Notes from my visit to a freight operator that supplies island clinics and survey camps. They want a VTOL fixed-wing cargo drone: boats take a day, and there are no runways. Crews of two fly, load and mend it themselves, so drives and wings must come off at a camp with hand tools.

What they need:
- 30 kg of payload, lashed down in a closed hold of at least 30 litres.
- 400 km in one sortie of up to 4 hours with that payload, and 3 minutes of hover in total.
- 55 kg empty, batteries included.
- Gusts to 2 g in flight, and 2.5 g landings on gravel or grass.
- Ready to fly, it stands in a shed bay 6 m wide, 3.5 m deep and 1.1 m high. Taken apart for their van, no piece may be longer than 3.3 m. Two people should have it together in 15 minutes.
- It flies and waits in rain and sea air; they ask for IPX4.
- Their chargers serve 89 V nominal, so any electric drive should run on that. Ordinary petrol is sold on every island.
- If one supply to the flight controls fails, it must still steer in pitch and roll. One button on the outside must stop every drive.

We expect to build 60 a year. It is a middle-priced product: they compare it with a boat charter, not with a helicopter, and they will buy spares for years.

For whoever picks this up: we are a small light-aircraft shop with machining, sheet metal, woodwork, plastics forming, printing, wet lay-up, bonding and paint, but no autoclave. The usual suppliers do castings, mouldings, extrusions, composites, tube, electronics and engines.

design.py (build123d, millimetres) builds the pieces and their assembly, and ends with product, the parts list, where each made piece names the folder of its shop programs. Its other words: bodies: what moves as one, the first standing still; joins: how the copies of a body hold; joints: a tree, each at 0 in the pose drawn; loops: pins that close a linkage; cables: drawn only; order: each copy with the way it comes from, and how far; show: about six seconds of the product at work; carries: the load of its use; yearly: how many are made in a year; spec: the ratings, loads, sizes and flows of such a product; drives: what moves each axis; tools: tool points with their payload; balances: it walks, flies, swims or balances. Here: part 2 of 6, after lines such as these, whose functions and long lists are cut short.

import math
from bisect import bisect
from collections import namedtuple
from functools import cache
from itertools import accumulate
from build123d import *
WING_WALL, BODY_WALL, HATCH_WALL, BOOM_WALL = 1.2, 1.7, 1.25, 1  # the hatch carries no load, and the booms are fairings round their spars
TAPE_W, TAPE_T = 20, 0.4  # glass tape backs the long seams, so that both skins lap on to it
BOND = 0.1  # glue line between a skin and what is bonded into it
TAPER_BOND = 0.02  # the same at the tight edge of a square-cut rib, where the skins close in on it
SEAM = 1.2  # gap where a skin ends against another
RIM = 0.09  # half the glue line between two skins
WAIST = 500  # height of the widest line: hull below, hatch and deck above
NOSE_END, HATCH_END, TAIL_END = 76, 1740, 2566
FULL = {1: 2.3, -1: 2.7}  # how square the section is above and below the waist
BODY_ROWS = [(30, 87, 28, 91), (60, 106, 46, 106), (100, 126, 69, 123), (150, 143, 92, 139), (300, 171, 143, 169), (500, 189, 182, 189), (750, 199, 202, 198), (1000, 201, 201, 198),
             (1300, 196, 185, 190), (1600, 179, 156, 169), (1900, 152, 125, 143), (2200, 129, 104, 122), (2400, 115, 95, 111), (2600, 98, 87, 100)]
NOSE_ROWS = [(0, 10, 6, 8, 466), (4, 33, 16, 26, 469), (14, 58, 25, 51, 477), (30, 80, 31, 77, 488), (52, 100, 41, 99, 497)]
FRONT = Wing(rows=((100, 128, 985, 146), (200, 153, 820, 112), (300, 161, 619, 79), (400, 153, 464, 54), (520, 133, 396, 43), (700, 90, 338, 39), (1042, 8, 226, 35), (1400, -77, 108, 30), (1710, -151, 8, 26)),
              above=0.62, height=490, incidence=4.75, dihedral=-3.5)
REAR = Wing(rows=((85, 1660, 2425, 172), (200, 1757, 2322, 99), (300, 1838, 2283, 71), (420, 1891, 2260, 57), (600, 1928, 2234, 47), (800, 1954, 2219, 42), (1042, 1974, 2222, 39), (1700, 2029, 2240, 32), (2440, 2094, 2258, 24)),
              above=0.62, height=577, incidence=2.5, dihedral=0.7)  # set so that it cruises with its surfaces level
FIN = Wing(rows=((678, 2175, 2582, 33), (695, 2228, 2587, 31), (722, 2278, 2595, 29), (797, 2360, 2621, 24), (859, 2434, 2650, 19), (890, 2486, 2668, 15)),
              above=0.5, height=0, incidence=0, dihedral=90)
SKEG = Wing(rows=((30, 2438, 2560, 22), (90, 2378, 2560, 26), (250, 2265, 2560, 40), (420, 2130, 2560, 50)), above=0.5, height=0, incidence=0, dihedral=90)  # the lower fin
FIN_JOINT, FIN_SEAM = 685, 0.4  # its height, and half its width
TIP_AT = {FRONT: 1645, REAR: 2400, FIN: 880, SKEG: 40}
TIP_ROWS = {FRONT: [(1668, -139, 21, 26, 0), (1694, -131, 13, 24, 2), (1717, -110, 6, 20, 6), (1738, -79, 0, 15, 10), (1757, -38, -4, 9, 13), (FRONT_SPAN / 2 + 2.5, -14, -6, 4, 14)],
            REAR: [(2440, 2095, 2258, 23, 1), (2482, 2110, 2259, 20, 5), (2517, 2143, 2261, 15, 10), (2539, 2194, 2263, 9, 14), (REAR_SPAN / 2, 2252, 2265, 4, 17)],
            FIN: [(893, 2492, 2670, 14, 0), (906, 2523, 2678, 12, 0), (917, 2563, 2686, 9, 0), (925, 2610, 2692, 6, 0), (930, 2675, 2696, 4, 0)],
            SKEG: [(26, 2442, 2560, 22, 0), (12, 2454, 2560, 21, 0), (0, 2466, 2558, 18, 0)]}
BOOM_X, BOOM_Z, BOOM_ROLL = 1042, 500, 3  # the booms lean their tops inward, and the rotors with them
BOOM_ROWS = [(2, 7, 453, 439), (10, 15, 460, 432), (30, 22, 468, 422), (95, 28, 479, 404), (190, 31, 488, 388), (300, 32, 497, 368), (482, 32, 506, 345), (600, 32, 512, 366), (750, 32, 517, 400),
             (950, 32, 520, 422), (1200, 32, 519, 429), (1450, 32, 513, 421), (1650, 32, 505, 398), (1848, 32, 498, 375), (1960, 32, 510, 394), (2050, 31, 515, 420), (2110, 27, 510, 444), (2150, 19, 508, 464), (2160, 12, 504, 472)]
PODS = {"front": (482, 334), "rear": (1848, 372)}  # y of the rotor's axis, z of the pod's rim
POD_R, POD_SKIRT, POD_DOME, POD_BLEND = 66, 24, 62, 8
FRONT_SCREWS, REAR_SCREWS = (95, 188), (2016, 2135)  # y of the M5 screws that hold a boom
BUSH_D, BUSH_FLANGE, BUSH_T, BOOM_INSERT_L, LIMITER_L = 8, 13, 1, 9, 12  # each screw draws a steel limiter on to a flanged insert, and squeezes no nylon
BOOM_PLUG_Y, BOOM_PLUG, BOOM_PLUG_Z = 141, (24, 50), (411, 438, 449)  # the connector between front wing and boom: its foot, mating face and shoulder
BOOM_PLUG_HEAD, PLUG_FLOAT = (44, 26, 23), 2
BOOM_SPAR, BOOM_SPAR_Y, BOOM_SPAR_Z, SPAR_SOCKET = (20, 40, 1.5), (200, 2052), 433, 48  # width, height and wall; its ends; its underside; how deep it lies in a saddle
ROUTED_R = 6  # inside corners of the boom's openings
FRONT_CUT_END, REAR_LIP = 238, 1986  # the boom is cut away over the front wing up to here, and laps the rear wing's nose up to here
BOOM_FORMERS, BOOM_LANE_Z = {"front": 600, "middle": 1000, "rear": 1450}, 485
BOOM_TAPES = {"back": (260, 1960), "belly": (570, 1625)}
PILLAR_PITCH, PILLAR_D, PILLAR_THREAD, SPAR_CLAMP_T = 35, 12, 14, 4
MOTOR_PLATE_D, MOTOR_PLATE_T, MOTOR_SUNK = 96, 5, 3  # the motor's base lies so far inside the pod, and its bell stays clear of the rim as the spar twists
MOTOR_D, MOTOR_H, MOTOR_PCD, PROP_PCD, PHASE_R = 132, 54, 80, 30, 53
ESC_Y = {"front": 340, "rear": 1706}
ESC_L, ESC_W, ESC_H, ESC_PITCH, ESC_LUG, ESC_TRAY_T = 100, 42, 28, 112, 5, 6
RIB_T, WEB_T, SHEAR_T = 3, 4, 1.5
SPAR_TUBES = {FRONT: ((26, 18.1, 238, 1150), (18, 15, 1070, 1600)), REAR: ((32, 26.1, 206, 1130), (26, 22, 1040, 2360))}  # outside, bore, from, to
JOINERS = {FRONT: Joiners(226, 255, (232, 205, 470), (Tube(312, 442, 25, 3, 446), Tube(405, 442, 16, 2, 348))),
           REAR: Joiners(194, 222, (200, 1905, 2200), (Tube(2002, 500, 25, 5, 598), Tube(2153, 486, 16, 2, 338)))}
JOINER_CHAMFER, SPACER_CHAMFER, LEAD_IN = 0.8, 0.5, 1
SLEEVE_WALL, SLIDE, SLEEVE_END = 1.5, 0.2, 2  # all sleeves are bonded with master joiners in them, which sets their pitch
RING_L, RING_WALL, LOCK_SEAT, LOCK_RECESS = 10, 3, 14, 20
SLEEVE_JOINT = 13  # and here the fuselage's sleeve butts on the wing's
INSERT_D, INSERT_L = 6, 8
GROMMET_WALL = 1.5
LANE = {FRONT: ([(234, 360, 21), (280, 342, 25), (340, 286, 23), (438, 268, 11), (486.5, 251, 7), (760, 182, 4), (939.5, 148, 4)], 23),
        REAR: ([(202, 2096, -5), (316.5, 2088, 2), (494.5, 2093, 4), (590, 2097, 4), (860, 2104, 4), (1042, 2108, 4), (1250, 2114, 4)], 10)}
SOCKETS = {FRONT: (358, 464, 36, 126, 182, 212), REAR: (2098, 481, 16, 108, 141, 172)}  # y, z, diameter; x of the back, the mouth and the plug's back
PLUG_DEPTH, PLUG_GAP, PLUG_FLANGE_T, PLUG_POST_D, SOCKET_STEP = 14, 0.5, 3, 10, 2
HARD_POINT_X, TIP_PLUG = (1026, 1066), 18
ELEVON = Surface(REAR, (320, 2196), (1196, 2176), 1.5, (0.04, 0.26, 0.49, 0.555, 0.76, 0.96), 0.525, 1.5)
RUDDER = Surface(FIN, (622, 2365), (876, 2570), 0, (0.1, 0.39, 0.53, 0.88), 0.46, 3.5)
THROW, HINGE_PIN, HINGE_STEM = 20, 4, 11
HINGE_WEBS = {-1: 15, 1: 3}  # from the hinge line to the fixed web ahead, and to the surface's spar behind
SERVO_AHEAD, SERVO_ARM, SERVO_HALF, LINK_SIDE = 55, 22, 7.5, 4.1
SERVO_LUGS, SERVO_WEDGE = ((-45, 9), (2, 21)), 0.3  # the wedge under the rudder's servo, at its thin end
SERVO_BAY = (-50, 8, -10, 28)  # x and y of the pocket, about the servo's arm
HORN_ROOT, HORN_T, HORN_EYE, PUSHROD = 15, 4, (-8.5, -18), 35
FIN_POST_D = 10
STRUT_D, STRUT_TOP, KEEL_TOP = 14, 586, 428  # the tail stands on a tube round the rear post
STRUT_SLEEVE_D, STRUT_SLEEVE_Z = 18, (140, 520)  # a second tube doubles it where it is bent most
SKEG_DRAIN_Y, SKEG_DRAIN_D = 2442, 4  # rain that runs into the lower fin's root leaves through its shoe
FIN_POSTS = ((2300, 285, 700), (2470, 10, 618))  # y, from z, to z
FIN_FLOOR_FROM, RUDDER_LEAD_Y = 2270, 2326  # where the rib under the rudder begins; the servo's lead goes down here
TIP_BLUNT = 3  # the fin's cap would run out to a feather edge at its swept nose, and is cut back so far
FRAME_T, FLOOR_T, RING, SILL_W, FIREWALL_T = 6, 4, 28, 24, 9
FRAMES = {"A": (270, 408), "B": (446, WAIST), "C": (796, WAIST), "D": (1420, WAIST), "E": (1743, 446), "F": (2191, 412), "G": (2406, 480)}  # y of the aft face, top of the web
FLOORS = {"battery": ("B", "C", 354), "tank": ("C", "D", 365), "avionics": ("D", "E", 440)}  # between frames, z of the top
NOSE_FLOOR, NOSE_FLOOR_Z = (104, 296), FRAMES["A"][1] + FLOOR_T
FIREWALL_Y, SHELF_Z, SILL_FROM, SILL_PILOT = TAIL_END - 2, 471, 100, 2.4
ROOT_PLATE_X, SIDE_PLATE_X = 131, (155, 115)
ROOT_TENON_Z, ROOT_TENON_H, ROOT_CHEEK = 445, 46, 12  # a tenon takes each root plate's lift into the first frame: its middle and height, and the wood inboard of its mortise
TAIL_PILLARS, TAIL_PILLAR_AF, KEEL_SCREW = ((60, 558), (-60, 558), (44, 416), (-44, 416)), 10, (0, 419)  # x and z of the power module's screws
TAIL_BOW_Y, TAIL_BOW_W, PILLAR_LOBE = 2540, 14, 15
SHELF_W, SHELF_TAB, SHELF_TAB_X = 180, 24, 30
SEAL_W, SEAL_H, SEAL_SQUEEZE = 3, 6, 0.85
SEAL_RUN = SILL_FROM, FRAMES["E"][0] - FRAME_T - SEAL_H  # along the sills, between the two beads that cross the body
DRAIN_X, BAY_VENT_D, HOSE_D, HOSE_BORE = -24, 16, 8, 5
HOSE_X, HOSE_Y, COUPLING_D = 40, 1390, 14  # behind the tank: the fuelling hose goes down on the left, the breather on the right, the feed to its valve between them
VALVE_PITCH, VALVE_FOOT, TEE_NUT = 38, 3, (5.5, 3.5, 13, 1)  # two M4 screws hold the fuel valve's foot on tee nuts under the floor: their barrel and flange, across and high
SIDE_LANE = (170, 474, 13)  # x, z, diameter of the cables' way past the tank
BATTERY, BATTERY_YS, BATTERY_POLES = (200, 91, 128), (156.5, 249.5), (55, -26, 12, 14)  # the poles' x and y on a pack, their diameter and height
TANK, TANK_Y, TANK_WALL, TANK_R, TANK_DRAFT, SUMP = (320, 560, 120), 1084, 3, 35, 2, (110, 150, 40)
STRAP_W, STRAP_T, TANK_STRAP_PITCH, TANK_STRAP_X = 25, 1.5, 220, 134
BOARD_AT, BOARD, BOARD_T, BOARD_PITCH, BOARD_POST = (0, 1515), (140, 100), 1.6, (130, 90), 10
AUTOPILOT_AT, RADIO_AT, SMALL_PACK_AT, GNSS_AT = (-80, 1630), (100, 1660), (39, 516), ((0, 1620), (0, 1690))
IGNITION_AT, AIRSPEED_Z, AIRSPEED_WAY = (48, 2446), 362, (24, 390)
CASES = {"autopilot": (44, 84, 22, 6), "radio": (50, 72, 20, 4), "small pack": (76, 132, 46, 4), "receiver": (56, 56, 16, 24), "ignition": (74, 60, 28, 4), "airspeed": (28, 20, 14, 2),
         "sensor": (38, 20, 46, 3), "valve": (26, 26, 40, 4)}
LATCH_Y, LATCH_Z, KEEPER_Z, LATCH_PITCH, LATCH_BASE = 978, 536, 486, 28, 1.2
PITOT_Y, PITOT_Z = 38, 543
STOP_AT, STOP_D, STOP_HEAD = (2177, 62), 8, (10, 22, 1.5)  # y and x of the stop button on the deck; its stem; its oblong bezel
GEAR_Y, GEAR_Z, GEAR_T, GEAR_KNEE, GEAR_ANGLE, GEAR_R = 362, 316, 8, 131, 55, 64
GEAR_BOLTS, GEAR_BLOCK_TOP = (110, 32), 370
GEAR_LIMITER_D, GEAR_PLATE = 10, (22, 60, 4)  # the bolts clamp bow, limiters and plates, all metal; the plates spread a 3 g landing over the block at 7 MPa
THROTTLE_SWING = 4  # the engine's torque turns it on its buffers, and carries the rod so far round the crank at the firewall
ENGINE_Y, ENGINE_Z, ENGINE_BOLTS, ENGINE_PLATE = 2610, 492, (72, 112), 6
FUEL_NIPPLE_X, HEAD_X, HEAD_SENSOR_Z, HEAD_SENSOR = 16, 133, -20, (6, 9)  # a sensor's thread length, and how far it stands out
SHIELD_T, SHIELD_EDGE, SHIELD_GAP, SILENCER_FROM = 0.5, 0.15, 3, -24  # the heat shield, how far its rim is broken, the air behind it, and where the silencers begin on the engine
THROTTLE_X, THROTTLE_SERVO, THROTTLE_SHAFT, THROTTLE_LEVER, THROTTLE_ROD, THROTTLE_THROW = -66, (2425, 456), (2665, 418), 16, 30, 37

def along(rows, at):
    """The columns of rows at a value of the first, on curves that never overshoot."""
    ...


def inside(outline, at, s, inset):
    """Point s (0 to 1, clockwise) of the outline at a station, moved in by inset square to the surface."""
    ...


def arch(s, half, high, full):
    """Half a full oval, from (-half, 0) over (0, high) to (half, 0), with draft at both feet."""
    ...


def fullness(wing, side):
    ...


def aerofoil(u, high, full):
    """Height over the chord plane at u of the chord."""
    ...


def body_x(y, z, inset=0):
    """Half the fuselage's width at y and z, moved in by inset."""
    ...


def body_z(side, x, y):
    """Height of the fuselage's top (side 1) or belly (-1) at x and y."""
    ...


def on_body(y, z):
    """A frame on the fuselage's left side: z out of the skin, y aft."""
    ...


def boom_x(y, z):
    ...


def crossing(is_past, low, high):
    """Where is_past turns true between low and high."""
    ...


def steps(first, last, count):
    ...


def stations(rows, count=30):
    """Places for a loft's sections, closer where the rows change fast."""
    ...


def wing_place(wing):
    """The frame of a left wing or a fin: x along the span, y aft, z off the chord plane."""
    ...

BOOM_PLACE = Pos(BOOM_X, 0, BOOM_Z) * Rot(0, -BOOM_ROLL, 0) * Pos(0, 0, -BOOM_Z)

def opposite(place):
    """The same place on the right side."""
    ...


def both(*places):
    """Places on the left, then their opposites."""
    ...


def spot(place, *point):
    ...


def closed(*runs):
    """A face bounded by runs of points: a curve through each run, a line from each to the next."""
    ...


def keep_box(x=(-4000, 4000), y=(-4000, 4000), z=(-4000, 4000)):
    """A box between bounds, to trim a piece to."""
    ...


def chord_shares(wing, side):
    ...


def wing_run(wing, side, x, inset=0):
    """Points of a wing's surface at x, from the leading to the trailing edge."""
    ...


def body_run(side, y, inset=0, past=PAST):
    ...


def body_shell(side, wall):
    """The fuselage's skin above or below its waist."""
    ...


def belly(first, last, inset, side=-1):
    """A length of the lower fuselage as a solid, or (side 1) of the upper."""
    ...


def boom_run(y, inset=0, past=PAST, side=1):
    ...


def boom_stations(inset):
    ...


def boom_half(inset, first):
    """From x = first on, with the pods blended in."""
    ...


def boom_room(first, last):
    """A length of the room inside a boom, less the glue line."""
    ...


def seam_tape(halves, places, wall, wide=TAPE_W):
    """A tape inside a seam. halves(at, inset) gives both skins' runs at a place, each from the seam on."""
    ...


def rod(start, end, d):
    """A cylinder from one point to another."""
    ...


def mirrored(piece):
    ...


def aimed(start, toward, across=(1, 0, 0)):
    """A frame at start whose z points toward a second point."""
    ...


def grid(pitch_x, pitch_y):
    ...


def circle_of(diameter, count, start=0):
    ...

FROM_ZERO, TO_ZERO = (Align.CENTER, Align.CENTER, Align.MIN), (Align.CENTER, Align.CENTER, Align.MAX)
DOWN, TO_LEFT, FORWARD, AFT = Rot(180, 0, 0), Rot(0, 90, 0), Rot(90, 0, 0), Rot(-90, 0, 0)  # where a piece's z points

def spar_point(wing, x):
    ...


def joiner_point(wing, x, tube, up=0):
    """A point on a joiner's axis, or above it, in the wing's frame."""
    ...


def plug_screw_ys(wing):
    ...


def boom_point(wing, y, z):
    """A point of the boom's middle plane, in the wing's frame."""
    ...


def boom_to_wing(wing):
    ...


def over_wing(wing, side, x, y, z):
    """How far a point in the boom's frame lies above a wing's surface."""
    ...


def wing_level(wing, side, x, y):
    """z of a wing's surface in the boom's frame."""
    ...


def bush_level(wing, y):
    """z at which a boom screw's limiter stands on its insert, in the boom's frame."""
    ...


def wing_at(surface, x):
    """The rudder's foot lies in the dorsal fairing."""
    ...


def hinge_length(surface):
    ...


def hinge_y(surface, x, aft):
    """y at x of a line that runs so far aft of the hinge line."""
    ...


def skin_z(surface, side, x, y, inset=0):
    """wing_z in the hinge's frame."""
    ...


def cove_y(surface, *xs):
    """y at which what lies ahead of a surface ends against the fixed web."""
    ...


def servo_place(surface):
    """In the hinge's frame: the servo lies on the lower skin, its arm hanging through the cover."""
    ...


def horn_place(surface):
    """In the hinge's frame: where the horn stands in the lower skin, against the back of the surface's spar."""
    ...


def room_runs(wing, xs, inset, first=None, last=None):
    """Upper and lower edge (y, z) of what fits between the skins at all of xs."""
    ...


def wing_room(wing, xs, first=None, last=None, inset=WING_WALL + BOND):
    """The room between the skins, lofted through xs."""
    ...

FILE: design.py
def end_rib_x(surface, end):
    """The rudder has a third rib, under the joint of its skins."""
    return {"inner": surface.inner[0] + RIB_T, "joint": FIN_JOINT, "outer": surface.outer[0] - RIB_T}[end]


def end_rib(surface, end):
    x, (thick, glue) = end_rib_x(surface, end), (FRAME_T, TAPER_BOND) if end == "joint" else (RIB_T, BOND)
    faces = (x - thick / 2, x + thick / 2)
    with BuildPart() as plate:
        with BuildSketch(Plane.YZ):
            add(closed(*room_runs(wing_at(surface, x), faces, WING_WALL + glue, max(hinge_y(surface, face, HINGE_WEBS[1] + WEB_T) for face in faces) + BOND)))
        extrude(amount=thick / 2, both=True)
    return plate.part


def horn_rib(surface):
    """One is bonded to each cheek of the horn, and takes its moment into both skins. Lies about x = 0 in the hinge's frame."""
    (x, first, _), glue = horn_place(surface).position, TAPER_BOND if surface is RUDDER else BOND

    def z(side, y):
        return side * min(side * skin_z(surface, side, x + way * (HORN_T / 2 + RIB_T), y, WING_WALL + glue) for way in (1, -1))

    ys = steps(first, crossing(lambda y: z(1, y) - z(-1, y) < 4, first, 60), 6)
    with BuildPart() as plate:
        with BuildSketch(Plane.YZ):
            add(closed(*([(y, z(side, y)) for y in ys[::side]] for side in (1, -1))))
        extrude(amount=RIB_T / 2, both=True)
    return plate.part


def web_y(aft):
    return aft * (HINGE_WEBS[aft] + WEB_T / 2)


def hinge_web(surface, aft):
    """The strip that carries the hinges: the wing's rear spar (aft = -1) or the surface's own (1). Lies about y = 0."""
    y, length = web_y(aft), hinge_length(surface)
    skew = y * (surface.outer[1] - surface.inner[1]) / (surface.outer[0] - surface.inner[0])
    xs = steps(skew + WEB_T / 2, length + skew - WEB_T / 2, 20)
    with BuildPart() as strip:
        with BuildSketch(Plane.XZ):
            add(closed(*([(x, side * min(side * skin_z(surface, side, x, y + dy, WING_WALL + BOND) for dy in (-WEB_T / 2, WEB_T / 2))) for x in xs[::side]] for side in (1, -1))))
            with Locations(*[(share * length, 0) for share in surface.hinges]):
                Circle(HINGE_PIN / 2 + BOND, mode=Mode.SUBTRACT)
        extrude(amount=WEB_T / 2, both=True)
    return strip.part


@cache
def root_block(wing):
    """Takes the spar's root, the ends of the fuselage's sleeves and of the wing's, the lock screws and the wing's plug."""
    joiners, (way, lane_d) = JOINERS[wing], LANE[wing]
    (web, first, last), (spar, _, spar_from, _), joint = joiners.web, SPAR_TUBES[wing][0], joiners.lock + SLEEVE_JOINT

    def lock_well(tube, floor, wide):
        with BuildPart(mode=Mode.PRIVATE) as well:
            with BuildSketch(Plane(wing_place(wing).inverse() * Pos(joiners.lock, tube.y, tube.z + floor))):
                RectangleRounded(wide, wide, 3)
            extrude(amount=120)
        return well.part

    with BuildPart() as block:
        add(keep_box((web, web + 4), (first - 5, last + 5), (-150, 150)))
        add(rod(spar_point(wing, web - 3), spar_point(wing, web + 40), spar + 8))
        for tube in joiners.tubes:
            add(rod(joiner_point(wing, joiners.mouth, tube), joiner_point(wing, joint + 16, tube), ring_d(tube) + 6))
            add(lock_well(tube, 1, LOCK_RECESS + 5))
        add(wing_room(wing, steps(web - 14, web + 62, 6), first, last), mode=Mode.INTERSECT)
        add(rod(spar_point(wing, spar_from), spar_point(wing, web + 90), spar + 2 * BOND), mode=Mode.SUBTRACT)
        for tube in joiners.tubes:
            bore, seat = ring_d(tube) + 2 * SLIDE, tube.d / 2 + LOCK_SEAT
            add(rod(joiner_point(wing, 0, tube), joiner_point(wing, joint, tube), bore), mode=Mode.SUBTRACT)
            mouth = Plane(aimed(joiner_point(wing, joiners.mouth - 0.2, tube), joiner_point(wing, joint, tube), (0, 1, 0)))
            add(Solid.make_cone(bore / 2 + LEAD_IN + 0.2, bore / 2 - 0.2, LEAD_IN + 0.4, mouth), mode=Mode.SUBTRACT)
            add(rod(joiner_point(wing, joint - 1, tube), joiner_point(wing, 400, tube), tube.d + 2 * SLEEVE_WALL + BOND), mode=Mode.SUBTRACT)
            add(rod(joiner_point(wing, joiners.lock, tube), joiner_point(wing, joiners.lock, tube, 130), 5.5), mode=Mode.SUBTRACT)
            add(rod(*(joiner_point(wing, joiners.lock, tube, seat + up) for up in (-INSERT_L, 1)), INSERT_D), mode=Mode.SUBTRACT)
            add(lock_well(tube, seat, LOCK_RECESS), mode=Mode.SUBTRACT)
            add(rod(*(joiner_point(wing, x, tube, seat + 2) for x in (0, joiners.lock - 6)), 3), mode=Mode.SUBTRACT)  # rain leaves the well here
        for y, z, d in (*way[0][1:], lane_d + 5), (first + 28, 8, 30), *[(last - 24, 8, 24)] * (wing is FRONT):
            add(rod((web - 1, y, z), (web + 5, y, z), d), mode=Mode.SUBTRACT)
        _, z, *_, face = SOCKETS[wing]
        for y in plug_screw_ys(wing):
            post = wing_place(wing).inverse() * Pos(face, y, z)
            add(rod(post.position, spot(post, web + 2 - post.position.X, 0, 0), PLUG_POST_D))
            add(rod(post.position, spot(post, 12, 0, 0), 2.3), mode=Mode.SUBTRACT)
    return block.part


def ring_d(tube):
    return tube.d + 2 * (SLEEVE_WALL + RING_WALL)


def lock_ring(which):
    """Bonded on the end of a fuselage sleeve, with the wing pushed home."""
    d = ring_d(JOINERS[FRONT].tubes[which])
    with BuildPart() as ring:
        with BuildSketch():
            Circle(d / 2)
            Circle(d / 2 - RING_WALL, mode=Mode.SUBTRACT)
        extrude(amount=RING_L)
    return ring.part


def bush_seat(point, level, way, length):
    """The bore and the counterbore for a limiter (way 1) or an insert (-1); point(z) lies on the screw's axis."""
    return [rod(point(level - way * 4), point(level + way * length), BUSH_D + BOND), rod(point(level + way * (length - BUSH_T)), point(level + way * 80), BUSH_FLANGE + 0.4)]


@cache
def hard_point(wing):
    """The thick rib that a boom is screwed to."""
    x0, x1 = HARD_POINT_X
    last = cove_y(ELEVON, x0, x1) if wing is REAR else None
    with BuildPart() as block:
        add(wing_room(wing, steps(x0, x1, 2), last=last))
        add(rod(spar_point(wing, x0 - 20), spar_point(wing, x1 + 20), SPAR_TUBES[wing][0][0] + 2 * BOND), mode=Mode.SUBTRACT)
        if wing is FRONT:
            with BuildSketch(Plane(wing_place(wing).inverse() * BOOM_PLACE * Pos(0, BOOM_PLUG_Y, BOOM_PLUG_Z[0]))):
                SlotOverall(BOOM_PLUG[1] + BOND, BOOM_PLUG[0] + BOND, rotation=90)
                Rectangle(40, BOOM_PLUG[1] - 12, align=(Align.MAX, Align.CENTER))  # for the plug's leads
            extrude(amount=40, mode=Mode.SUBTRACT)
            for y in FRONT_SCREWS:
                add(bush_seat(lambda z: boom_point(wing, y, z), bush_level(wing, y), -1, BOOM_INSERT_L), mode=Mode.SUBTRACT)
        else:
            way, d = LANE[REAR]
            for y, z, d in (*along(way, BOOM_X), d + 6), (REAR_SCREWS[0] + 24, 4, 24):  # the aileron's lead, and a lightening hole
                add(rod((x0 - 1, y, z), (x1 + 1, y, z), d), mode=Mode.SUBTRACT)
            for y in REAR_SCREWS:
                add(bush_seat(lambda z: boom_point(wing, y, z), bush_level(wing, y), 1, LIMITER_L), mode=Mode.SUBTRACT)
    return block.part


def tip_section(wing, x, le, te, thick, rise):
    runs = [[(x, le + u * (te - le), rise + side * aerofoil(u, thick * (wing.above if side > 0 else 1 - wing.above), fullness(wing, side))) for u in chord_shares(wing, side)] for side in (1, -1)]
    return closed(runs[0][::-1], runs[1])


@cache
def tip(wing):
    """A cap with a plug that is bonded in between the skins."""
    out = -1 if wing is SKEG else 1
    x = TIP_AT[wing] + out * 2 * RIM
    rows = sorted([(x, *along(wing.rows, x), 0), *TIP_ROWS[wing]])
    le, te, _ = along(wing.rows, x)
    first, last = (le + 0.07 * (te - le), cove_y(RUDDER, x - TIP_PLUG)) if wing is FIN else (le + 0.14 * (te - le), le + 0.7 * (te - le))
    with BuildPart() as cap:
        loft([tip_section(wing, at, *along(rows, at)) for at in stations(rows, 20)])
        add(wing_room(wing, [x - out * TIP_PLUG, x - out * TIP_PLUG / 2, x], first, last))
        if wing in (FRONT, REAR):
            add(wing_room(wing, [x - TIP_PLUG - 1, x + 28], first + 4, last - 4, WING_WALL + 2.5), mode=Mode.SUBTRACT)
            hollow = [(at, *along(rows, at)) for at in steps(x + 8, TIP_ROWS[wing][-4][0] + 10, 6)]
            loft([tip_section(wing, at, le + 0.06 * (te - le), le + 0.8 * (te - le), thick - 5, rise) for at, le, te, thick, rise in hollow], mode=Mode.SUBTRACT)
        if wing is FIN:
            add(keep_box(y=(0, le + TIP_BLUNT)), mode=Mode.SUBTRACT)
        if wing is SKEG:
            y, foot, _ = FIN_POSTS[1]
            add(rod((foot, y, 0), (100, y, 0), STRUT_D + BOND), mode=Mode.SUBTRACT)
            add(rod((0, SKEG_DRAIN_Y, 0), (100, SKEG_DRAIN_Y, 0), SKEG_DRAIN_D), mode=Mode.SUBTRACT)
    return cap.part


def joiner_length(tube):
    return 2 * (tube.reach - SLEEVE_END) - 1


def make_joiner(wing, which):
    """A plain carbon tube that slides through the fuselage into both wings, whose sleeves' closed ends centre it."""
    size = JOINERS[wing].tubes[which]
    with BuildPart() as tube:
        with BuildSketch(Plane.YZ):
            Circle(size.d / 2)
            Circle(size.d / 2 - size.wall, mode=Mode.SUBTRACT)
        extrude(amount=joiner_length(size) / 2, both=True)
        chamfer(tube.edges().filter_by(GeomType.CIRCLE).group_by(SortBy.RADIUS)[-1], JOINER_CHAMFER)
    return tube.part


def make_control_horn():
    """Bonded through the lower skin, between two ribs."""
    y, z = HORN_EYE
    with BuildPart() as horn:
        with BuildSketch(Plane.YZ):
            Polygon((0, 6.5), (0, -2), (y - 3.2, z + 3), (y + 2.8, z - 3.2), (HORN_ROOT, -2), (HORN_ROOT, 6.5), align=None)
            with Locations(HORN_EYE):
                Circle(5)
                Circle(1.5, mode=Mode.SUBTRACT)
        extrude(amount=HORN_T / 2, both=True)
    return horn.part


@cache
def servo_frame():
    """A pocket that is bonded over an opening in the lower skin."""
    x0, x1, y0, y1 = SERVO_BAY
    with BuildPart() as frame:
        for margin, high in (6, 1.5), (2, 2 * SERVO_HALF + 1.4):
            with BuildSketch(Plane.XY.offset(-SERVO_HALF)), Locations(((x0 + x1) / 2, (y0 + y1) / 2)):
                RectangleRounded(x1 - x0 + 2 * margin, y1 - y0 + 2 * margin, 3)
            extrude(amount=high)
        add(keep_box((x0, x1), (y0, y1), (-10, SERVO_HALF + 0.2)), mode=Mode.SUBTRACT)
        for x, y in SERVO_LUGS:
            add(rod((x, y, 1.25), (x, y, SERVO_HALF + 1), 7))
            add(rod((x, y, 0), (x, y, 20), 1.8), mode=Mode.SUBTRACT)
        add(keep_box((x0 - 7, x0 + 1), (-7, 3), (-3.5, 4)), mode=Mode.SUBTRACT)  # for the lead
    return frame.part


@cache
def servo_cover():
    x0, x1, y0, y1 = SERVO_BAY
    with BuildPart() as cover:
        with BuildSketch(Plane.XY.offset(-SERVO_HALF - 0.1)):
            with Locations(((x0 + x1) / 2, (y0 + y1) / 2)):
                RectangleRounded(x1 - x0 + 3.6, y1 - y0 + 3.6, 3)
            with Locations((0, -3)):
                Rectangle(5, 26, mode=Mode.SUBTRACT)  # the arm swings here
        extrude(amount=-1.4)
        for x, y in SERVO_LUGS:
            add(rod((x, y, -SERVO_HALF - 1), (x, y, -1.25), 7))
            add(rod((x, y, -20), (x, y, 0), 2.5), mode=Mode.SUBTRACT)
    return cover.part


def make_rudder_servo_frame():
    """The same pocket, on a wedge that follows the fin's taper."""
    place, (x0, x1, y0, y1) = servo_place(RUDDER), SERVO_BAY

    def section(x):
        run = [spot(place.inverse(), x, y, skin_z(RUDDER, -1, x, y, WING_WALL + BOND)) for y in steps(y0 - 9 - SERVO_AHEAD, y1 + 9 - SERVO_AHEAD, 4)]
        return closed(run, *([point + (0, 0, 10)] for point in run[::-4]))

    with BuildPart() as frame:
        extrude(servo_frame().faces().sort_by(Axis.Z)[0], 6, dir=(0, 0, -1))
        loft([section(place.position.X + x) for x in steps(x0 - 9, x1 + 9, 4)], mode=Mode.INTERSECT)
        with BuildSketch(Plane.XY.offset(-SERVO_HALF)), Locations(((x0 + x1) / 2, (y0 + y1) / 2)):
            RectangleRounded(x1 - x0 + 5, y1 - y0 + 5, 3)  # room for the cover
        extrude(amount=-6, mode=Mode.SUBTRACT)
        add(servo_frame())
    return mirrored(frame.part)


# ================================================================ booms
def esc_place(end):
    """The middle of a controller's back, in the boom's frame."""
    return Pos(0, ESC_Y[end], BOOM_SPAR_Z - ESC_TRAY_T)


def motor_place(end):
    y, rim = PODS[end]
    return Pos(0, y, rim + MOTOR_SUNK)


def boom_plan(side):
    """What the router leaves of a boom's half, seen from the side: y and z."""
    over_front = [(y, crossing(lambda z: over_wing(FRONT, 1, side * boom_x(y, z), y, z) > SEAM, 395, 460)) for y in (14, 26, 42, 62, 86, 114, 144, 175, 202, FRONT_CUT_END - 10)]
    corner = (FRONT_CUT_END, over_front[-1][1] - 1.5)
    x, to_boom = boom_to_wing(REAR).to_local_coords(Vector(18 * side - 6, 2000, BOOM_Z)).X, boom_to_wing(REAR).from_local_coords
    foil = [complex(*tuple(to_boom((x, y, z if k else 0)))[1:]) for part in (1, -1) for k, (_, y, z) in list(enumerate(wing_run(REAR, part, x)))[part < 0:][::-part]]
    clear = [p - 2j * SEAM * (after - before) / abs(after - before) for before, p, after in zip(foil, foil[1:], foil[2:])]
    round_rear = [(p.real, p.imag) for k, p in enumerate(clear) if p.real < (REAR_LIP + 2 if k < 14 else 2200)]
    with BuildSketch() as plan:
        add(closed([(-20, over_front[0][1])], over_front, [corner], [(FRONT_CUT_END, 280)], [(2220, 280)], round_rear[::-1], [(round_rear[0][0], 560)], [(-20, 560)]))
        fillet(plan.vertices().sort_by_distance(corner)[0], ROUTED_R)
        for y, rim in PODS.values():
            with Locations((y, rim)):
                Rectangle(2 * POD_R + 8, 100, align=(Align.CENTER, Align.MAX), mode=Mode.SUBTRACT)
        for y in ESC_Y.values():  # the controller is cooled and changed from below
            ends = [(at, along(BOOM_ROWS, at)[2] + 18) for at in (y - ESC_L / 2 - 18, y + ESC_L / 2 + 18)]
            add(closed(*([p] for p in ends), *([(at, 270)] for at, _ in ends[::-1])), mode=Mode.SUBTRACT)
            fillet([plan.vertices().sort_by_distance(end)[0] for end in ends], ROUTED_R)
    return plan.sketch


def boom_holes():
    """x, y and diameter of the screw holes in a boom's back."""
    return [(0, y, 11) for y in FRONT_SCREWS] + [(x, y + dy, 10) for y, _ in PODS.values() for x, dy in grid(PILLAR_PITCH, PILLAR_PITCH)]


@cache
def boom_shell():
    with BuildPart() as shell:
        add(boom_half(0, RIM))
        add(boom_half(BOOM_WALL, -RIM), mode=Mode.SUBTRACT)
    return shell.part


@cache
def boom_skin(side):
    """The outer (side 1) or inner (-1) half of the left boom."""
    with BuildPart() as skin:
        add(boom_shell() if side > 0 else mirrored(boom_shell()))
        extrude(Plane.YZ * boom_plan(side), 100, both=True, mode=Mode.INTERSECT)
        for x, y, d in boom_holes():
            top = along(BOOM_ROWS, y)[1]
            add(rod((x, y, top - 20), (x, y, top + 5), d), mode=Mode.SUBTRACT)
    return skin.part


def sole(wing, side, first, last, thick):
    """A layer on a wing's surface, across the boom."""
    with BuildPart() as layer:
        runs = [[(x, y, wing_level(wing, side, x, y) + side * BOND) for y in steps(first, last, 8)] for x in steps(-33, 33, 3)]
        loft([closed(run, [(x, y, z + side * thick) for x, y, z in run[::-1]]) for run in runs])
    return layer.part


@cache
def round_spar(ys, more):
    """A length of the boom spar's outline, so much larger all round."""
    wide, high, _ = BOOM_SPAR
    return keep_box((-wide / 2 - more, wide / 2 + more), ys, (BOOM_SPAR_Z - more, BOOM_SPAR_Z + high + more))


@cache
def front_saddle():
    """Bonded into the boom's nose and round the spar's end: it lies on the wing, and its posts carry the screws."""
    first, last, mouth = FRONT_SCREWS[0] - 30, FRONT_SCREWS[1] + 16, BOOM_SPAR_Y[0] + SPAR_SOCKET
    wide, long = (size + 2 * PLUG_FLOAT for size in BOOM_PLUG)
    with BuildPart(mode=Mode.PRIVATE) as collar:  # round the socket's rubber mount
        with BuildSketch(Plane.XY.offset(BOOM_PLUG_Z[2])), Locations((0, BOOM_PLUG_Y)):
            SlotOverall(long + 6, wide + 6, rotation=90)
        extrude(amount=-30)
        add(sole(FRONT, 1, first, last, -40).moved(Pos(0, 0, 3)), mode=Mode.SUBTRACT)
    with BuildPart() as saddle:
        add(sole(FRONT, 1, first, last, 7))
        for y in FRONT_SCREWS:
            add(rod((0, y, wing_level(FRONT, 1, 0, y) + 3.6), (0, y, 520), BUSH_FLANGE + 5))
        add(round_spar((FRONT_SCREWS[1], mouth), 2.5))
        add(keep_box((-6, 6), (FRONT_SCREWS[1], last - 1), (wing_level(FRONT, 1, 0, FRONT_SCREWS[1]) + 1, BOOM_SPAR_Z)))
        add(boom_room(first - 4, mouth + 4), mode=Mode.INTERSECT)
        add(collar.part)
        with BuildSketch(Plane.XY.offset(BOOM_PLUG_Z[2])), Locations((0, BOOM_PLUG_Y)):
            SlotOverall(long, wide, rotation=90)
        extrude(amount=-50, mode=Mode.SUBTRACT)
        add(round_spar(BOOM_SPAR_Y, BOND), mode=Mode.SUBTRACT)
        for y in FRONT_SCREWS:
            add(bush_seat(lambda z: (0, y, z), bush_level(FRONT, y), 1, LIMITER_L), mode=Mode.SUBTRACT)
    return saddle.part


@cache
def rear_saddle():
    """Bonded into the boom's tail: the wing lies on it and is screwed to its inserts. The spar's end slides in it as the skins grow with heat."""
    first, last = REAR_SCREWS[0] - 16, REAR_SCREWS[1] + 10
    socket = (BOOM_SPAR_Y[1] - SPAR_SOCKET, BOOM_SPAR_Y[1] + 8)
    with BuildPart() as saddle:
        add(sole(REAR, -1, first, last, 7))
        add(round_spar(socket, 3))
        add(keep_box((-8, 8), socket, (BOOM_SPAR_Z + BOOM_SPAR[1], wing_level(REAR, -1, 0, socket[1]) - 3)))
        for y in REAR_SCREWS:
            add(rod((0, y, bush_level(REAR, y) - BOOM_INSERT_L - 2), (0, y, bush_level(REAR, y) - 3), BUSH_FLANGE + 5))
        add(boom_room(first - 4, last + 3), mode=Mode.INTERSECT)
        add(keep_box((-15, 15), (socket[1] + 6, REAR_SCREWS[1] - 14), (400, 540)), mode=Mode.SUBTRACT)
        add(round_spar((first - 1, socket[1] + 1), 1.5 * BOND), mode=Mode.SUBTRACT)
        for y in REAR_SCREWS:
            add(bush_seat(lambda z: (0, y, z), bush_level(REAR, y), -1, BOOM_INSERT_L), mode=Mode.SUBTRACT)
    return saddle.part

def make_spar_clamp_plate():
    """One is bonded under the boom's spar and one over it."""
    with BuildPart() as plate:
        with BuildSketch():
            RectangleRounded(PILLAR_PITCH + 14, PILLAR_PITCH + 14, 7)
            with Locations(*grid(PILLAR_PITCH, PILLAR_PITCH)):
                Circle(2.75, mode=Mode.SUBTRACT)
        extrude(amount=SPAR_CLAMP_T)
    return plate.part


def boom_tape(seam):
    """Inside the seam of a boom's halves."""
    first, last = BOOM_TAPES[seam]
    places = [first, *(y for y in boom_stations(BOOM_WALL) if first + 10 < y < last - 10), last]
    return seam_tape(lambda y, inset: [boom_run(y, inset, 0, side)[::-1 if seam == "back" else 1] for side in (1, -1)], places, BOOM_WALL)


def boom_former(name):
    """Bonded between the skins; it slides on the spar."""
    wide, high, _ = BOOM_SPAR
    y = max((BOOM_FORMERS[name] + way * RIB_T / 2 for way in (1, -1)), key=lambda face: along(BOOM_ROWS, face)[2])  # the shallower face
    _, top, bottom = along(BOOM_ROWS, y)
    with BuildPart() as former:
        with BuildSketch(Plane.XZ):
            add(closed(*([(x, z) for x, _, z in boom_run(y, BOOM_WALL + 1.5 * BOND, 0, side)][::side] for side in (1, -1))))
            with Locations((0, BOOM_SPAR_Z + high / 2)):
                Rectangle(wide + 3 * BOND, high + 3 * BOND, mode=Mode.SUBTRACT)
            with Locations((0, BOOM_LANE_Z)):
                SlotOverall(28, 16, mode=Mode.SUBTRACT)
            with Locations((0, top - BOOM_WALL), (0, bottom + BOOM_WALL)):  # the seam tapes pass here
                Rectangle(TAPE_W + 2, 4, mode=Mode.SUBTRACT)
            if BOOM_SPAR_Z - bottom > 50:
                with Locations((0, (BOOM_SPAR_Z + bottom) / 2 + 2)):
                    Circle(19, mode=Mode.SUBTRACT)
        extrude(amount=RIB_T / 2, both=True)
    return former.part


def spacer(d, length, thread, depth, hexagon=False):
    """A round bar, or a hexagon of d across its flats, tapped at both ends; the drill goes 4 deeper than the thread."""
    corners = d / 10 * hexagon
    with BuildPart() as bar:
        Cylinder(d / 2 + corners, length, align=FROM_ZERO)
        chamfer(bar.edges(), SPACER_CHAMFER + corners)
        if hexagon:
            with BuildSketch():
                RegularPolygon(d / 2, 6, major_radius=False)
            extrude(amount=length, mode=Mode.INTERSECT)
        for start, way in (0, 1), (length, -1):
            add(rod((0, 0, start), (0, 0, start + way * depth), thread), mode=Mode.SUBTRACT)
            add(rod((0, 0, start), (0, 0, start + way * (depth + 4)), thread - {5: 0.8, 6: 1}[thread]), mode=Mode.SUBTRACT)
    return bar.part


def make_motor_plate():
    """Stands free in the pod's mouth, so that air and the motor's leads pass round it."""
    with BuildPart() as plate:
        with BuildSketch():
            Circle(MOTOR_PLATE_D / 2)
            Circle(10, mode=Mode.SUBTRACT)
            with Locations(*circle_of(MOTOR_PCD, 4, 45)):
                Circle(2.75, mode=Mode.SUBTRACT)
            with Locations(*circle_of(68, 4)):
                Circle(8, mode=Mode.SUBTRACT)
        extrude(amount=MOTOR_PLATE_T)
        with Locations(*[Pos(*at) * DOWN for at in grid(PILLAR_PITCH, PILLAR_PITCH)]):
            CounterSinkHole(2.75, 5.6, counter_sink_angle=90)
    return plate.part


def make_controller_tray():
    """Bonded under the boom's spar."""
    with BuildPart() as tray:
        with BuildSketch():
            RectangleRounded(BOOM_SPAR[0], ESC_PITCH + 16, 3)
            with Locations((0, ESC_PITCH / 2), (0, -ESC_PITCH / 2)):
                Circle(2, mode=Mode.SUBTRACT)
        extrude(amount=ESC_TRAY_T)
    return tray.part


# ================================================================ fuselage
SKIN_GAP = BODY_WALL + BOND
SILL_Z = WAIST - FRAME_T
FUEL_WAY = {"D": (0, 388), "E": (12, 388), "F": (20, 394), "G": (24, 412)}  # x and z of the fuel hose at each frame
LEVEL_WAY = (-70, 480)  # and of the level probe's lead, in the tank's aft bulkhead
HOSE_WAYS = [*FUEL_WAY.items(), ("D", LEVEL_WAY)]
FIREWALL_WAYS = {"left plug": (80, ENGINE_Z), "right plug": (-80, ENGINE_Z), "fuel": (FUEL_NIPPLE_X, 414), "pickup": (12, 566), "heads": (0, 452)}
HOSE_HOLE, FRONT_LEAD_WAY = HOSE_D + 2 * GROMMET_WALL, (100, 472)


def latch_place():
    return on_body(LATCH_Y, LATCH_Z)


def keeper_place():
    return on_body(LATCH_Y, KEEPER_Z)


def stop_place():
    y, x = STOP_AT
    return on_body(y, body_z(1, x, y))


def rudder_lead_place():
    """On the deck's ridge, inside the fairing."""
    point, aft = (Vector(0, y, body_z(1, 0, y)) for y in (RUDDER_LEAD_Y, RUDDER_LEAD_Y + 1))
    return Plane(point, (1, 0, 0), Vector(1, 0, 0).cross(aft - point)).location


def coupling_place():
    """The tank is filled from outside, here under the belly."""
    return on_body(HOSE_Y, body_z(-1, HOSE_X, HOSE_Y))


def vent_place():
    """Where the tank's breather pipe leaves the belly."""
    return opposite(coupling_place())


def skin_holes(piece):
    """Start, end and diameter of what is drilled in the hull, the hatch or the deck."""
    def across(y, z, d):
        return [((side * (body_x(y, z) + 12), y, z), (side * (body_x(y, z) - 22), y, z), d) for side in (1, -1)]

    def upright(side, x, y, d):
        return (x, y, body_z(side, x, y) + side * 6), (x, y, body_z(side, x, y) - side * 12), d

    def square(place, y, d):
        return tuple(spot(place, 0, y, 4)), tuple(spot(place, 0, y, -8)), d

    def screws(place):
        return [square(at, y, 3.2) for at in both(place) for y in (-LATCH_PITCH / 2, LATCH_PITCH / 2)]

    def sleeves(wing):
        return [hole for y, z, d, *_ in JOINERS[wing].tubes if piece == "hull" or z + d / 2 > WAIST for hole in across(y, z, d + 2 * SLEEVE_WALL)]

    if piece == "hatch":
        return screws(latch_place())
    if piece == "deck":
        return [*sleeves(REAR), *(upright(1, 0, y, FIN_POST_D) for y, *_ in FIN_POSTS), square(stop_place(), 0, STOP_D + 2 * BOND), square(rudder_lead_place(), 0, HOSE_HOLE)]
    posts = [upright(-1, 0, y, d) for (y, *_), d in zip(FIN_POSTS, (FIN_POST_D, STRUT_SLEEVE_D))]
    lows = [y - FRAME_T - 4 if y < TANK_Y else y + 4 for y, _ in FRAMES.values()]  # rain leaves each bay here
    vents = [upright(-1, DRAIN_X, TANK_Y + way * 220, BAY_VENT_D) for way in (-1, 1)]  # air sweeps the tank's bay, and vapour or a leak falls out
    drains = [*(upright(-1, DRAIN_X, y, 3) for y in lows), *vents, square(vent_place(), 0, HOSE_HOLE), square(coupling_place(), 0, COUPLING_D + 2 * BOND)]
    sockets = [hole for y, z, d, *_ in SOCKETS.values() for hole in across(y, z, d)]
    return [*sleeves(FRONT), *sleeves(REAR), *sockets, *posts, *drains, *screws(keeper_place()), *(upright(-1, x, GEAR_Y + y, GEAR_LIMITER_D + 2 * BOND) for x, y in grid(*GEAR_BOLTS))]


def body_skin(piece, side, first, last):
    with BuildPart() as skin:
        add(body_shell(side, HATCH_WALL if piece == "hatch" else BODY_WALL))
        add(keep_box(y=(first, last), z=(WAIST + side * RIM, WAIST + side * 300)), mode=Mode.INTERSECT)
        for start, end, d in skin_holes(piece):
            add(rod(start, end, d), mode=Mode.SUBTRACT)
    return skin.part


def make_hull():
    return body_skin("hull", -1, NOSE_END, TAIL_END)


def make_hatch():
    """Its aft end is."""
    return body_skin("hatch", 1, NOSE_END + 0.6, HATCH_END - 0.5)


def make_deck():
    return body_skin("deck", 1, HATCH_END + 0.5, TAIL_END)


@cache
def deck_tape():
    """Inside the seam of hull and deck."""
    first, last = FRAMES["E"][0] + 3, TAIL_BAY[1] - 3
    with BuildPart() as tape:
        add(seam_tape(lambda y, inset: [body_run(side, y, inset, 0)[::-1] for side in (1, -1)], steps(first, last, 14), BODY_WALL, 2 * TAPE_W))
        for y, z, d in *((y, z, d + 2 * SLEEVE_WALL) for y, z, d, *_ in JOINERS[REAR].tubes), SOCKETS[REAR][:3]:
            add(rod((0, y, z), (300, y, z), d + 1), mode=Mode.SUBTRACT)
    return tape.part


def nose_section(y, inset):
    rows = NOSE_ROWS + [(at, *along(BODY_ROWS, at), WAIST) for at in (NOSE_END, NOSE_END + 12, NOSE_END + 24)]

    def outline(side):
        def point(at, s):
            half, above, below, mid = along(rows, at)
            return arch(s, half, above if side > 0 else below, FULL[side]) + 1j * side * mid

        return point

    upper, lower = ([(p.real, y, side * p.imag) for p in (inside(outline(side), y, s, inset) for s in steps(0, 1, 16))] for side in (1, -1))
    return closed(upper, [upper[-1], *lower[-2:0:-1], upper[0]])


def make_nose_cone():
    """Its lip is bonded into the hull, and carries the seal that the hatch's front lies on."""
    end = NOSE_END - 2 * RIM
    with BuildPart() as cone:
        loft([nose_section(y, 0) for y in stations([*NOSE_ROWS, (end, *along(BODY_ROWS, end), WAIST)], 22)])
        loft([nose_section(y, SKIN_GAP + 0.05) for y in steps(end, SEAL_RUN[0] - SEAL_H, 3)])
        with BuildPart(mode=Mode.SUBTRACT):
            ys = [2 + (SEAL_RUN[0] - SEAL_H) * s * s for s in steps(0.16, 1, 16)]
            loft([nose_section(y, 2.2 + 2.2 * min(y / end, 1) ** 2) for y in ys])
        add(rod((0, PITOT_Y, WAIST - 5), (0, PITOT_Y, PITOT_Z), 8 + 2 * BOND), mode=Mode.SUBTRACT)
    return cone.part


def frame_outline(ys, inset, sides=(1, -1)):
    """The fuselage's section (x, z) that fits at both of ys."""
    runs = [[(x, z) for x, _, z in min((body_run(side, y, inset, 0) for y in ys), key=lambda run: run[-1][0] + abs(run[8][2] - WAIST))][::side] for side in sides]
    return closed(runs[0], *([runs[0][-1], *run[1:-1], runs[0][0]] for run in runs[1:]))


def frame(name):
    """A bulkhead, its aft face at y = 0. Under the hatch it ends at the sills. C and D shut the tank off from the electrics."""
    y, web = FRAMES[name]
    ys = (y - FRAME_T, y)
    lane = (*SIDE_LANE[:2], SIDE_LANE[2] + 2 * GROMMET_WALL)
    pairs = {"A": [(*AIRSPEED_WAY, 8)], "B": [(68, 390, 76), (*FRONT_LEAD_WAY, 14)], "C": [lane], "D": [lane], "E": [(66, 422, 16)], "G": [(52, 444, 26)]}
    with BuildPart() as plate:
        with BuildSketch(Plane.XZ):
            add(frame_outline(ys, SKIN_GAP))
            with BuildSketch(mode=Mode.SUBTRACT):
                add(frame_outline(ys, RING))
                with Locations((0, web)):
                    Rectangle(2 * (ROOT_PLATE_X - ROOT_CHEEK) - FRAME_T if name == "A" else 500, 400, align=(Align.CENTER, Align.MIN), mode=Mode.INTERSECT)
                if name == "G":
                    with Locations(*TAIL_PILLARS[:2]):
                        Circle(PILLAR_LOBE, mode=Mode.SUBTRACT)
            if y < HATCH_END:
                sill = min(body_x(at, SILL_Z, SKIN_GAP + SILL_W) for at in ys) - 2 * BOND
                with Locations((0, max(web, SILL_Z))):
                    Rectangle(500, 400, align=(Align.CENTER, Align.MIN), mode=Mode.SUBTRACT)
                with Locations(*[(side * (sill + 50), SILL_Z) for side in (1, -1)]):
                    Rectangle(100, 50, align=(Align.CENTER, Align.MIN), mode=Mode.SUBTRACT)
            if y > FRAMES["E"][0]:  # the deck's tape passes here
                with Locations(*[(side * body_x(y, WAIST, SKIN_GAP), WAIST) for side in (1, -1)]):
                    Rectangle(6, 2 * TAPE_W + 2, mode=Mode.SUBTRACT)
            holes = [(side * x, z, d) for side in (1, -1) for x, z, d in pairs.get(name, ())]
            if name == "A":
                with Locations(*[(side * ROOT_PLATE_X, ROOT_TENON_Z) for side in (1, -1)]):
                    Rectangle(FRAME_T + 4 * BOND, ROOT_TENON_H + 4 * BOND, mode=Mode.SUBTRACT)
            if name == "G":
                holes += [(*at, BUSH_D + BOND) for at in TAIL_PILLARS]
                add(shelf_slots(0.8), mode=Mode.SUBTRACT)
            for x, z, d in holes + [(*at, HOSE_HOLE) for key, at in HOSE_WAYS if key == name]:
                with Locations((x, z)):
                    Circle(d / 2, mode=Mode.SUBTRACT)
        extrude(amount=FRAME_T)
    return plate.part


def engine_bolts():
    return [(x, ENGINE_Z + z) for x, z in grid(*ENGINE_BOLTS)]


def shelf_slots(play):
    """Where the tail shelf's tabs go through a bulkhead: x and z."""
    with BuildSketch(mode=Mode.PRIVATE) as slots, Locations(*[(side * SHELF_TAB_X, SHELF_Z - FRAME_T / 2) for side in (1, -1)]):
        Rectangle(SHELF_TAB + play, FRAME_T + play)
    return slots.sketch


def tail_openings(bolt_d, screw_d, way_d, rod_d):
    """What passes through firewall and heat shield. The spark leads, whose caps don't come off, are laid in from the edge."""
    with BuildSketch(mode=Mode.PRIVATE) as openings:
        for places, d in (engine_bolts(), bolt_d), ((*TAIL_PILLARS, KEEL_SCREW), screw_d), (FIREWALL_WAYS.values(), way_d):
            with Locations(*places):
                Circle(d / 2)
        x, z = THROTTLE_X - LINK_SIDE, THROTTLE_SERVO[1] - SERVO_ARM
        with Locations(Pos(x, z) * Rot(0, 0, math.degrees(math.atan2(x, ENGINE_Z - z))) * Pos(THROTTLE_SWING / 2, 0)):
            SlotCenterToCenter(THROTTLE_SWING, rod_d)
        x, z = FIREWALL_WAYS["left plug"]
        with Locations((x + 20, z), (-x - 20, z)):
            Rectangle(40, 7.5)
    return openings.sketch


def make_firewall():
    """With shelf, ignition, throttle servo and engine it is the power module, which draws out aft when five screws are undone."""
    with BuildPart() as plate:
        with BuildSketch(Plane.XZ):
            add(frame_outline((TAIL_END,), BODY_WALL + 0.5))
            add(tail_openings(6.6, BUSH_D + BOND, HOSE_HOLE, 13), mode=Mode.SUBTRACT)
            add(shelf_slots(0.4), mode=Mode.SUBTRACT)
        extrude(amount=FIREWALL_T)
    return plate.part


def make_heat_shield():
    """Bright stainless sheet that stands off the firewall, and hides it and the skins' edges from the silencers."""
    with BuildPart() as shield:
        with BuildSketch(Plane.XZ):
            add(frame_outline((TAIL_END,), 0))
            add(tail_openings(26, 5.5, HOSE_HOLE + 2, 15), mode=Mode.SUBTRACT)
        extrude(amount=-SHIELD_T)
        chamfer([edge for face in shield.faces().filter_by(Axis.Y) for edge in face.outer_wire().edges()], SHIELD_EDGE)
    return shield.part


def wall_run(first, last, z, inset, side=1):
    """In plan, the fuselage's inside at a height."""
    return [(side * body_x(y, z, inset), y) for y in steps(first, last, max(round((last - first) / 45), 4))][::side]


# for each kind of strap: its floor's top, half the width and the height of what it holds, and where the straps lie
STRAPS = {"battery": (NOSE_FLOOR_Z, BATTERY[0] / 2, BATTERY[2], BATTERY_YS),
          "avionics": (FLOORS["battery"][2], SMALL_PACK_AT[0] + CASES["small pack"][0] / 2, CASES["small pack"][2], SMALL_PACK_AT[1:]),
          "tank": (FLOORS["tank"][2], TANK[0] / 2, TANK[2], (TANK_Y - TANK_STRAP_PITCH / 2, TANK_Y + TANK_STRAP_PITCH / 2))}


def strap_openings(what):
    """A slot each side, and between them a hole for the hand that threads the strap before its load goes in."""
    _, half, _, ys = STRAPS[what]
    edge, wide = (TANK_STRAP_X, 12) if what == "tank" else (half, 4)  # the strap pulls against the slot's inner edge
    with BuildSketch(mode=Mode.PRIVATE) as openings:
        with Locations(*[(side * (edge + wide / 2), y) for side in (1, -1) for y in ys]):
            Rectangle(wide, STRAP_W + 1)
        with Locations(*[(0, y) for y in ys]):
            SlotOverall(round(1.3 * half, -1), 50)
    return openings.sketch


def board_posts():
    return [(BOARD_AT[0] + x, BOARD_AT[1] + y) for x, y in grid(*BOARD_PITCH)]


def floor(name):
    """Bonded to the hull and to the frames at both ends; its top is z = 0."""
    fore, aft, top = FLOORS[name]
    first, last = FRAMES[fore][0] + BOND / 2, FRAMES[aft][0] - FRAME_T - BOND / 2
    with BuildPart() as plate:
        with BuildSketch():
            add(closed(*(wall_run(first, last, top - FLOOR_T, SKIN_GAP, side) for side in (1, -1))))
            if name == "battery":
                add(strap_openings("avionics"), mode=Mode.SUBTRACT)
            if name == "tank":
                add(strap_openings("tank"), mode=Mode.SUBTRACT)
                with Locations((0, TANK_Y)):
                    RectangleRounded(SUMP[0] + 20, SUMP[1] + 4, 20, mode=Mode.SUBTRACT)
                with Locations((0, TANK_Y - TANK_STRAP_PITCH), (0, TANK_Y + TANK_STRAP_PITCH)):
                    SlotOverall(200, 80, mode=Mode.SUBTRACT)
                with Locations((HOSE_X, HOSE_Y), (-HOSE_X, HOSE_Y)):
                    Circle(HOSE_D / 2 + 4, mode=Mode.SUBTRACT)
                with Locations((VALVE_PITCH / 2, HOSE_Y), (-VALVE_PITCH / 2, HOSE_Y)):
                    Circle(TEE_NUT[0] / 2, mode=Mode.SUBTRACT)
            if name == "avionics":
                with Locations(*board_posts()):
                    Circle(1.7, mode=Mode.SUBTRACT)
                with Locations(BOARD_AT):
                    RectangleRounded(BOARD[0] - 30, BOARD[1] - 20, 15, mode=Mode.SUBTRACT)
                    with GridLocations(BOARD[0] + 94, 0, 2, 1):
                        RectangleRounded(64, BOARD[1] + 30, 15, mode=Mode.SUBTRACT)
        extrude(amount=-FLOOR_T)
    return plate.part


def make_nose_floor():
    """Carries the lift packs. Bonded to the hull, it lies on the first frame and passes through it; its top is z = 0."""
    (first, last), neck = NOSE_FLOOR, FRAMES["A"][0] - FRAME_T - BOND
    with BuildPart() as plate:
        with BuildSketch():
            add(closed(*(wall_run(first, neck, NOSE_FLOOR_Z - FLOOR_T, SKIN_GAP, side) for side in (1, -1))))
            with Locations((0, neck)):
                Rectangle(BATTERY[0] + 16, 2 * (last - neck))
            add(strap_openings("battery"), mode=Mode.SUBTRACT)
        extrude(amount=-FLOOR_T)
    return plate.part


TAIL_BAY = FRAMES["G"][0], FIREWALL_Y - FIREWALL_T
TAIL_PILLAR_L = TAIL_BAY[1] - TAIL_BAY[0] - 2 * BUSH_T  # between the flanges of its two limiters


def make_tail_shelf():
    """Carries the ignition above and the throttle servo below. Its aft tabs are bonded into the firewall; its front ones slide into the last frame."""
    first, last = TAIL_BAY[0] + 1, TAIL_BAY[1]
    with BuildPart() as plate:
        with BuildSketch():
            with Locations((0, (first + last) / 2)):
                Rectangle(SHELF_W, last - first)
            with Locations(*[(side * SHELF_TAB_X, first) for side in (1, -1)]):
                RectangleRounded(SHELF_TAB, 2 * (FRAME_T + 6), 4)
            with Locations(*[(side * SHELF_TAB_X, last) for side in (1, -1)]):
                Rectangle(SHELF_TAB, 2 * FIREWALL_T)
            with Locations((0, first)):  # passes the tail strut
                SlotCenterToCenter(2 * (FIN_POSTS[1][0] + 2 - first), STRUT_SLEEVE_D + 2, rotation=90, mode=Mode.SUBTRACT)
        extrude(amount=-FRAME_T)
    return plate.part


def pillar_seats(places):
    with BuildSketch(mode=Mode.PRIVATE) as seats, Locations(*places):
        RegularPolygon(TAIL_PILLAR_AF / 2 + BOND, 6, major_radius=False)
    return seats.sketch


def make_tail_bow():
    """Bonded under the deck, it holds the upper pillars. Its aft face is y = 0."""
    ys = (TAIL_BOW_Y - FIREWALL_T, TAIL_BOW_Y)
    with BuildPart() as bow:
        with BuildSketch(Plane.XZ):
            add(frame_outline(ys, SKIN_GAP))
            with BuildSketch(mode=Mode.SUBTRACT):
                add(frame_outline(ys, TAIL_BOW_W))
                with Locations(*TAIL_PILLARS[:2]):
                    Circle(PILLAR_LOBE, mode=Mode.SUBTRACT)
            with Locations((0, WAIST + TAPE_W + 4)):
                Rectangle(500, 400, align=(Align.CENTER, Align.MAX), mode=Mode.SUBTRACT)
            add(pillar_seats(TAIL_PILLARS[:2]), mode=Mode.SUBTRACT)
        extrude(amount=FIREWALL_T)
    return bow.part


def make_keel():
    """Bonded into the belly, it carries the tail strut's load into the last frame and the firewall, and its arms hold the lower pillars."""
    first, last, y = TAIL_BAY[0] + BOND / 2, TAIL_BAY[1] - BUSH_T, FIN_POSTS[1][0]
    with BuildPart() as keel:
        with BuildSketch(Plane.XY.offset(KEEL_TOP)):
            with Locations((0, (first + last) / 2)):
                Rectangle(STRUT_D, last - first)
            with Locations((0, first + 4)):
                Rectangle(30, 8)
            with Locations((0, TAIL_BOW_Y - FIREWALL_T / 2)):
                Rectangle(2 * (TAIL_PILLARS[2][0] + PILLAR_LOBE), FIREWALL_T)
            with Locations((0, y)):
                SlotOverall(64, STRUT_SLEEVE_D + 14, rotation=90)
                Circle(STRUT_SLEEVE_D / 2 + BOND / 2, mode=Mode.SUBTRACT)
        extrude(amount=-50)
        add(belly(first - 10, last + 10, SKIN_GAP), mode=Mode.INTERSECT)
        with BuildSketch(Plane.XZ.offset(-TAIL_BOW_Y)):
            add(pillar_seats(TAIL_PILLARS[2:]))
            with Locations((FUEL_NIPPLE_X + 2, FIREWALL_WAYS["fuel"][1])):
                SlotOverall(HOSE_D + 10, HOSE_D + 6)
        extrude(amount=FIREWALL_T, mode=Mode.SUBTRACT)
        for d, deep in (INSERT_D, INSERT_L), (5.5, INSERT_L + 4):
            add(rod((0, last, KEEL_SCREW[1]), (0, last - deep, KEEL_SCREW[1]), d), mode=Mode.SUBTRACT)
    return keel.part


def make_fin_post_collar():
    """Bonded into the belly, it seats the fin's front post."""
    y = FIN_POSTS[0][0]
    top = round(body_z(-1, 0, y)) + 18
    with BuildPart() as collar:
        with BuildSketch(Plane.XY.offset(top)), Locations((0, y)):
            SlotOverall(44, 22, rotation=90)
            Circle(FIN_POST_D / 2 + BOND / 2, mode=Mode.SUBTRACT)
        extrude(amount=-30)
        add(belly(y - 40, y + 40, SKIN_GAP), mode=Mode.INTERSECT)
    return collar.part


def make_strut_collar():
    """Bonded under the deck, it takes the tail strut's top."""
    y = FIN_POSTS[1][0]
    with BuildPart() as collar:
        with BuildSketch(Plane.XY.offset(STRUT_TOP - 14)), Locations((0, y)):
            SlotOverall(56, STRUT_D + 14, rotation=90)
        extrude(amount=30)
        add(belly(y - 40, y + 40, SKIN_GAP, 1), mode=Mode.INTERSECT)
        add(rod((0, y, WAIST), (0, y, STRUT_TOP + 0.5), STRUT_D + BOND), mode=Mode.SUBTRACT)
        add(rod((0, y, WAIST), (0, y, STRUT_TOP + 20), FIN_POST_D + 2 * BOND), mode=Mode.SUBTRACT)
    return collar.part


def on_sill(y):
    return round(body_x(y, WAIST) - SKIN_GAP - SILL_W / 2 - 1), y
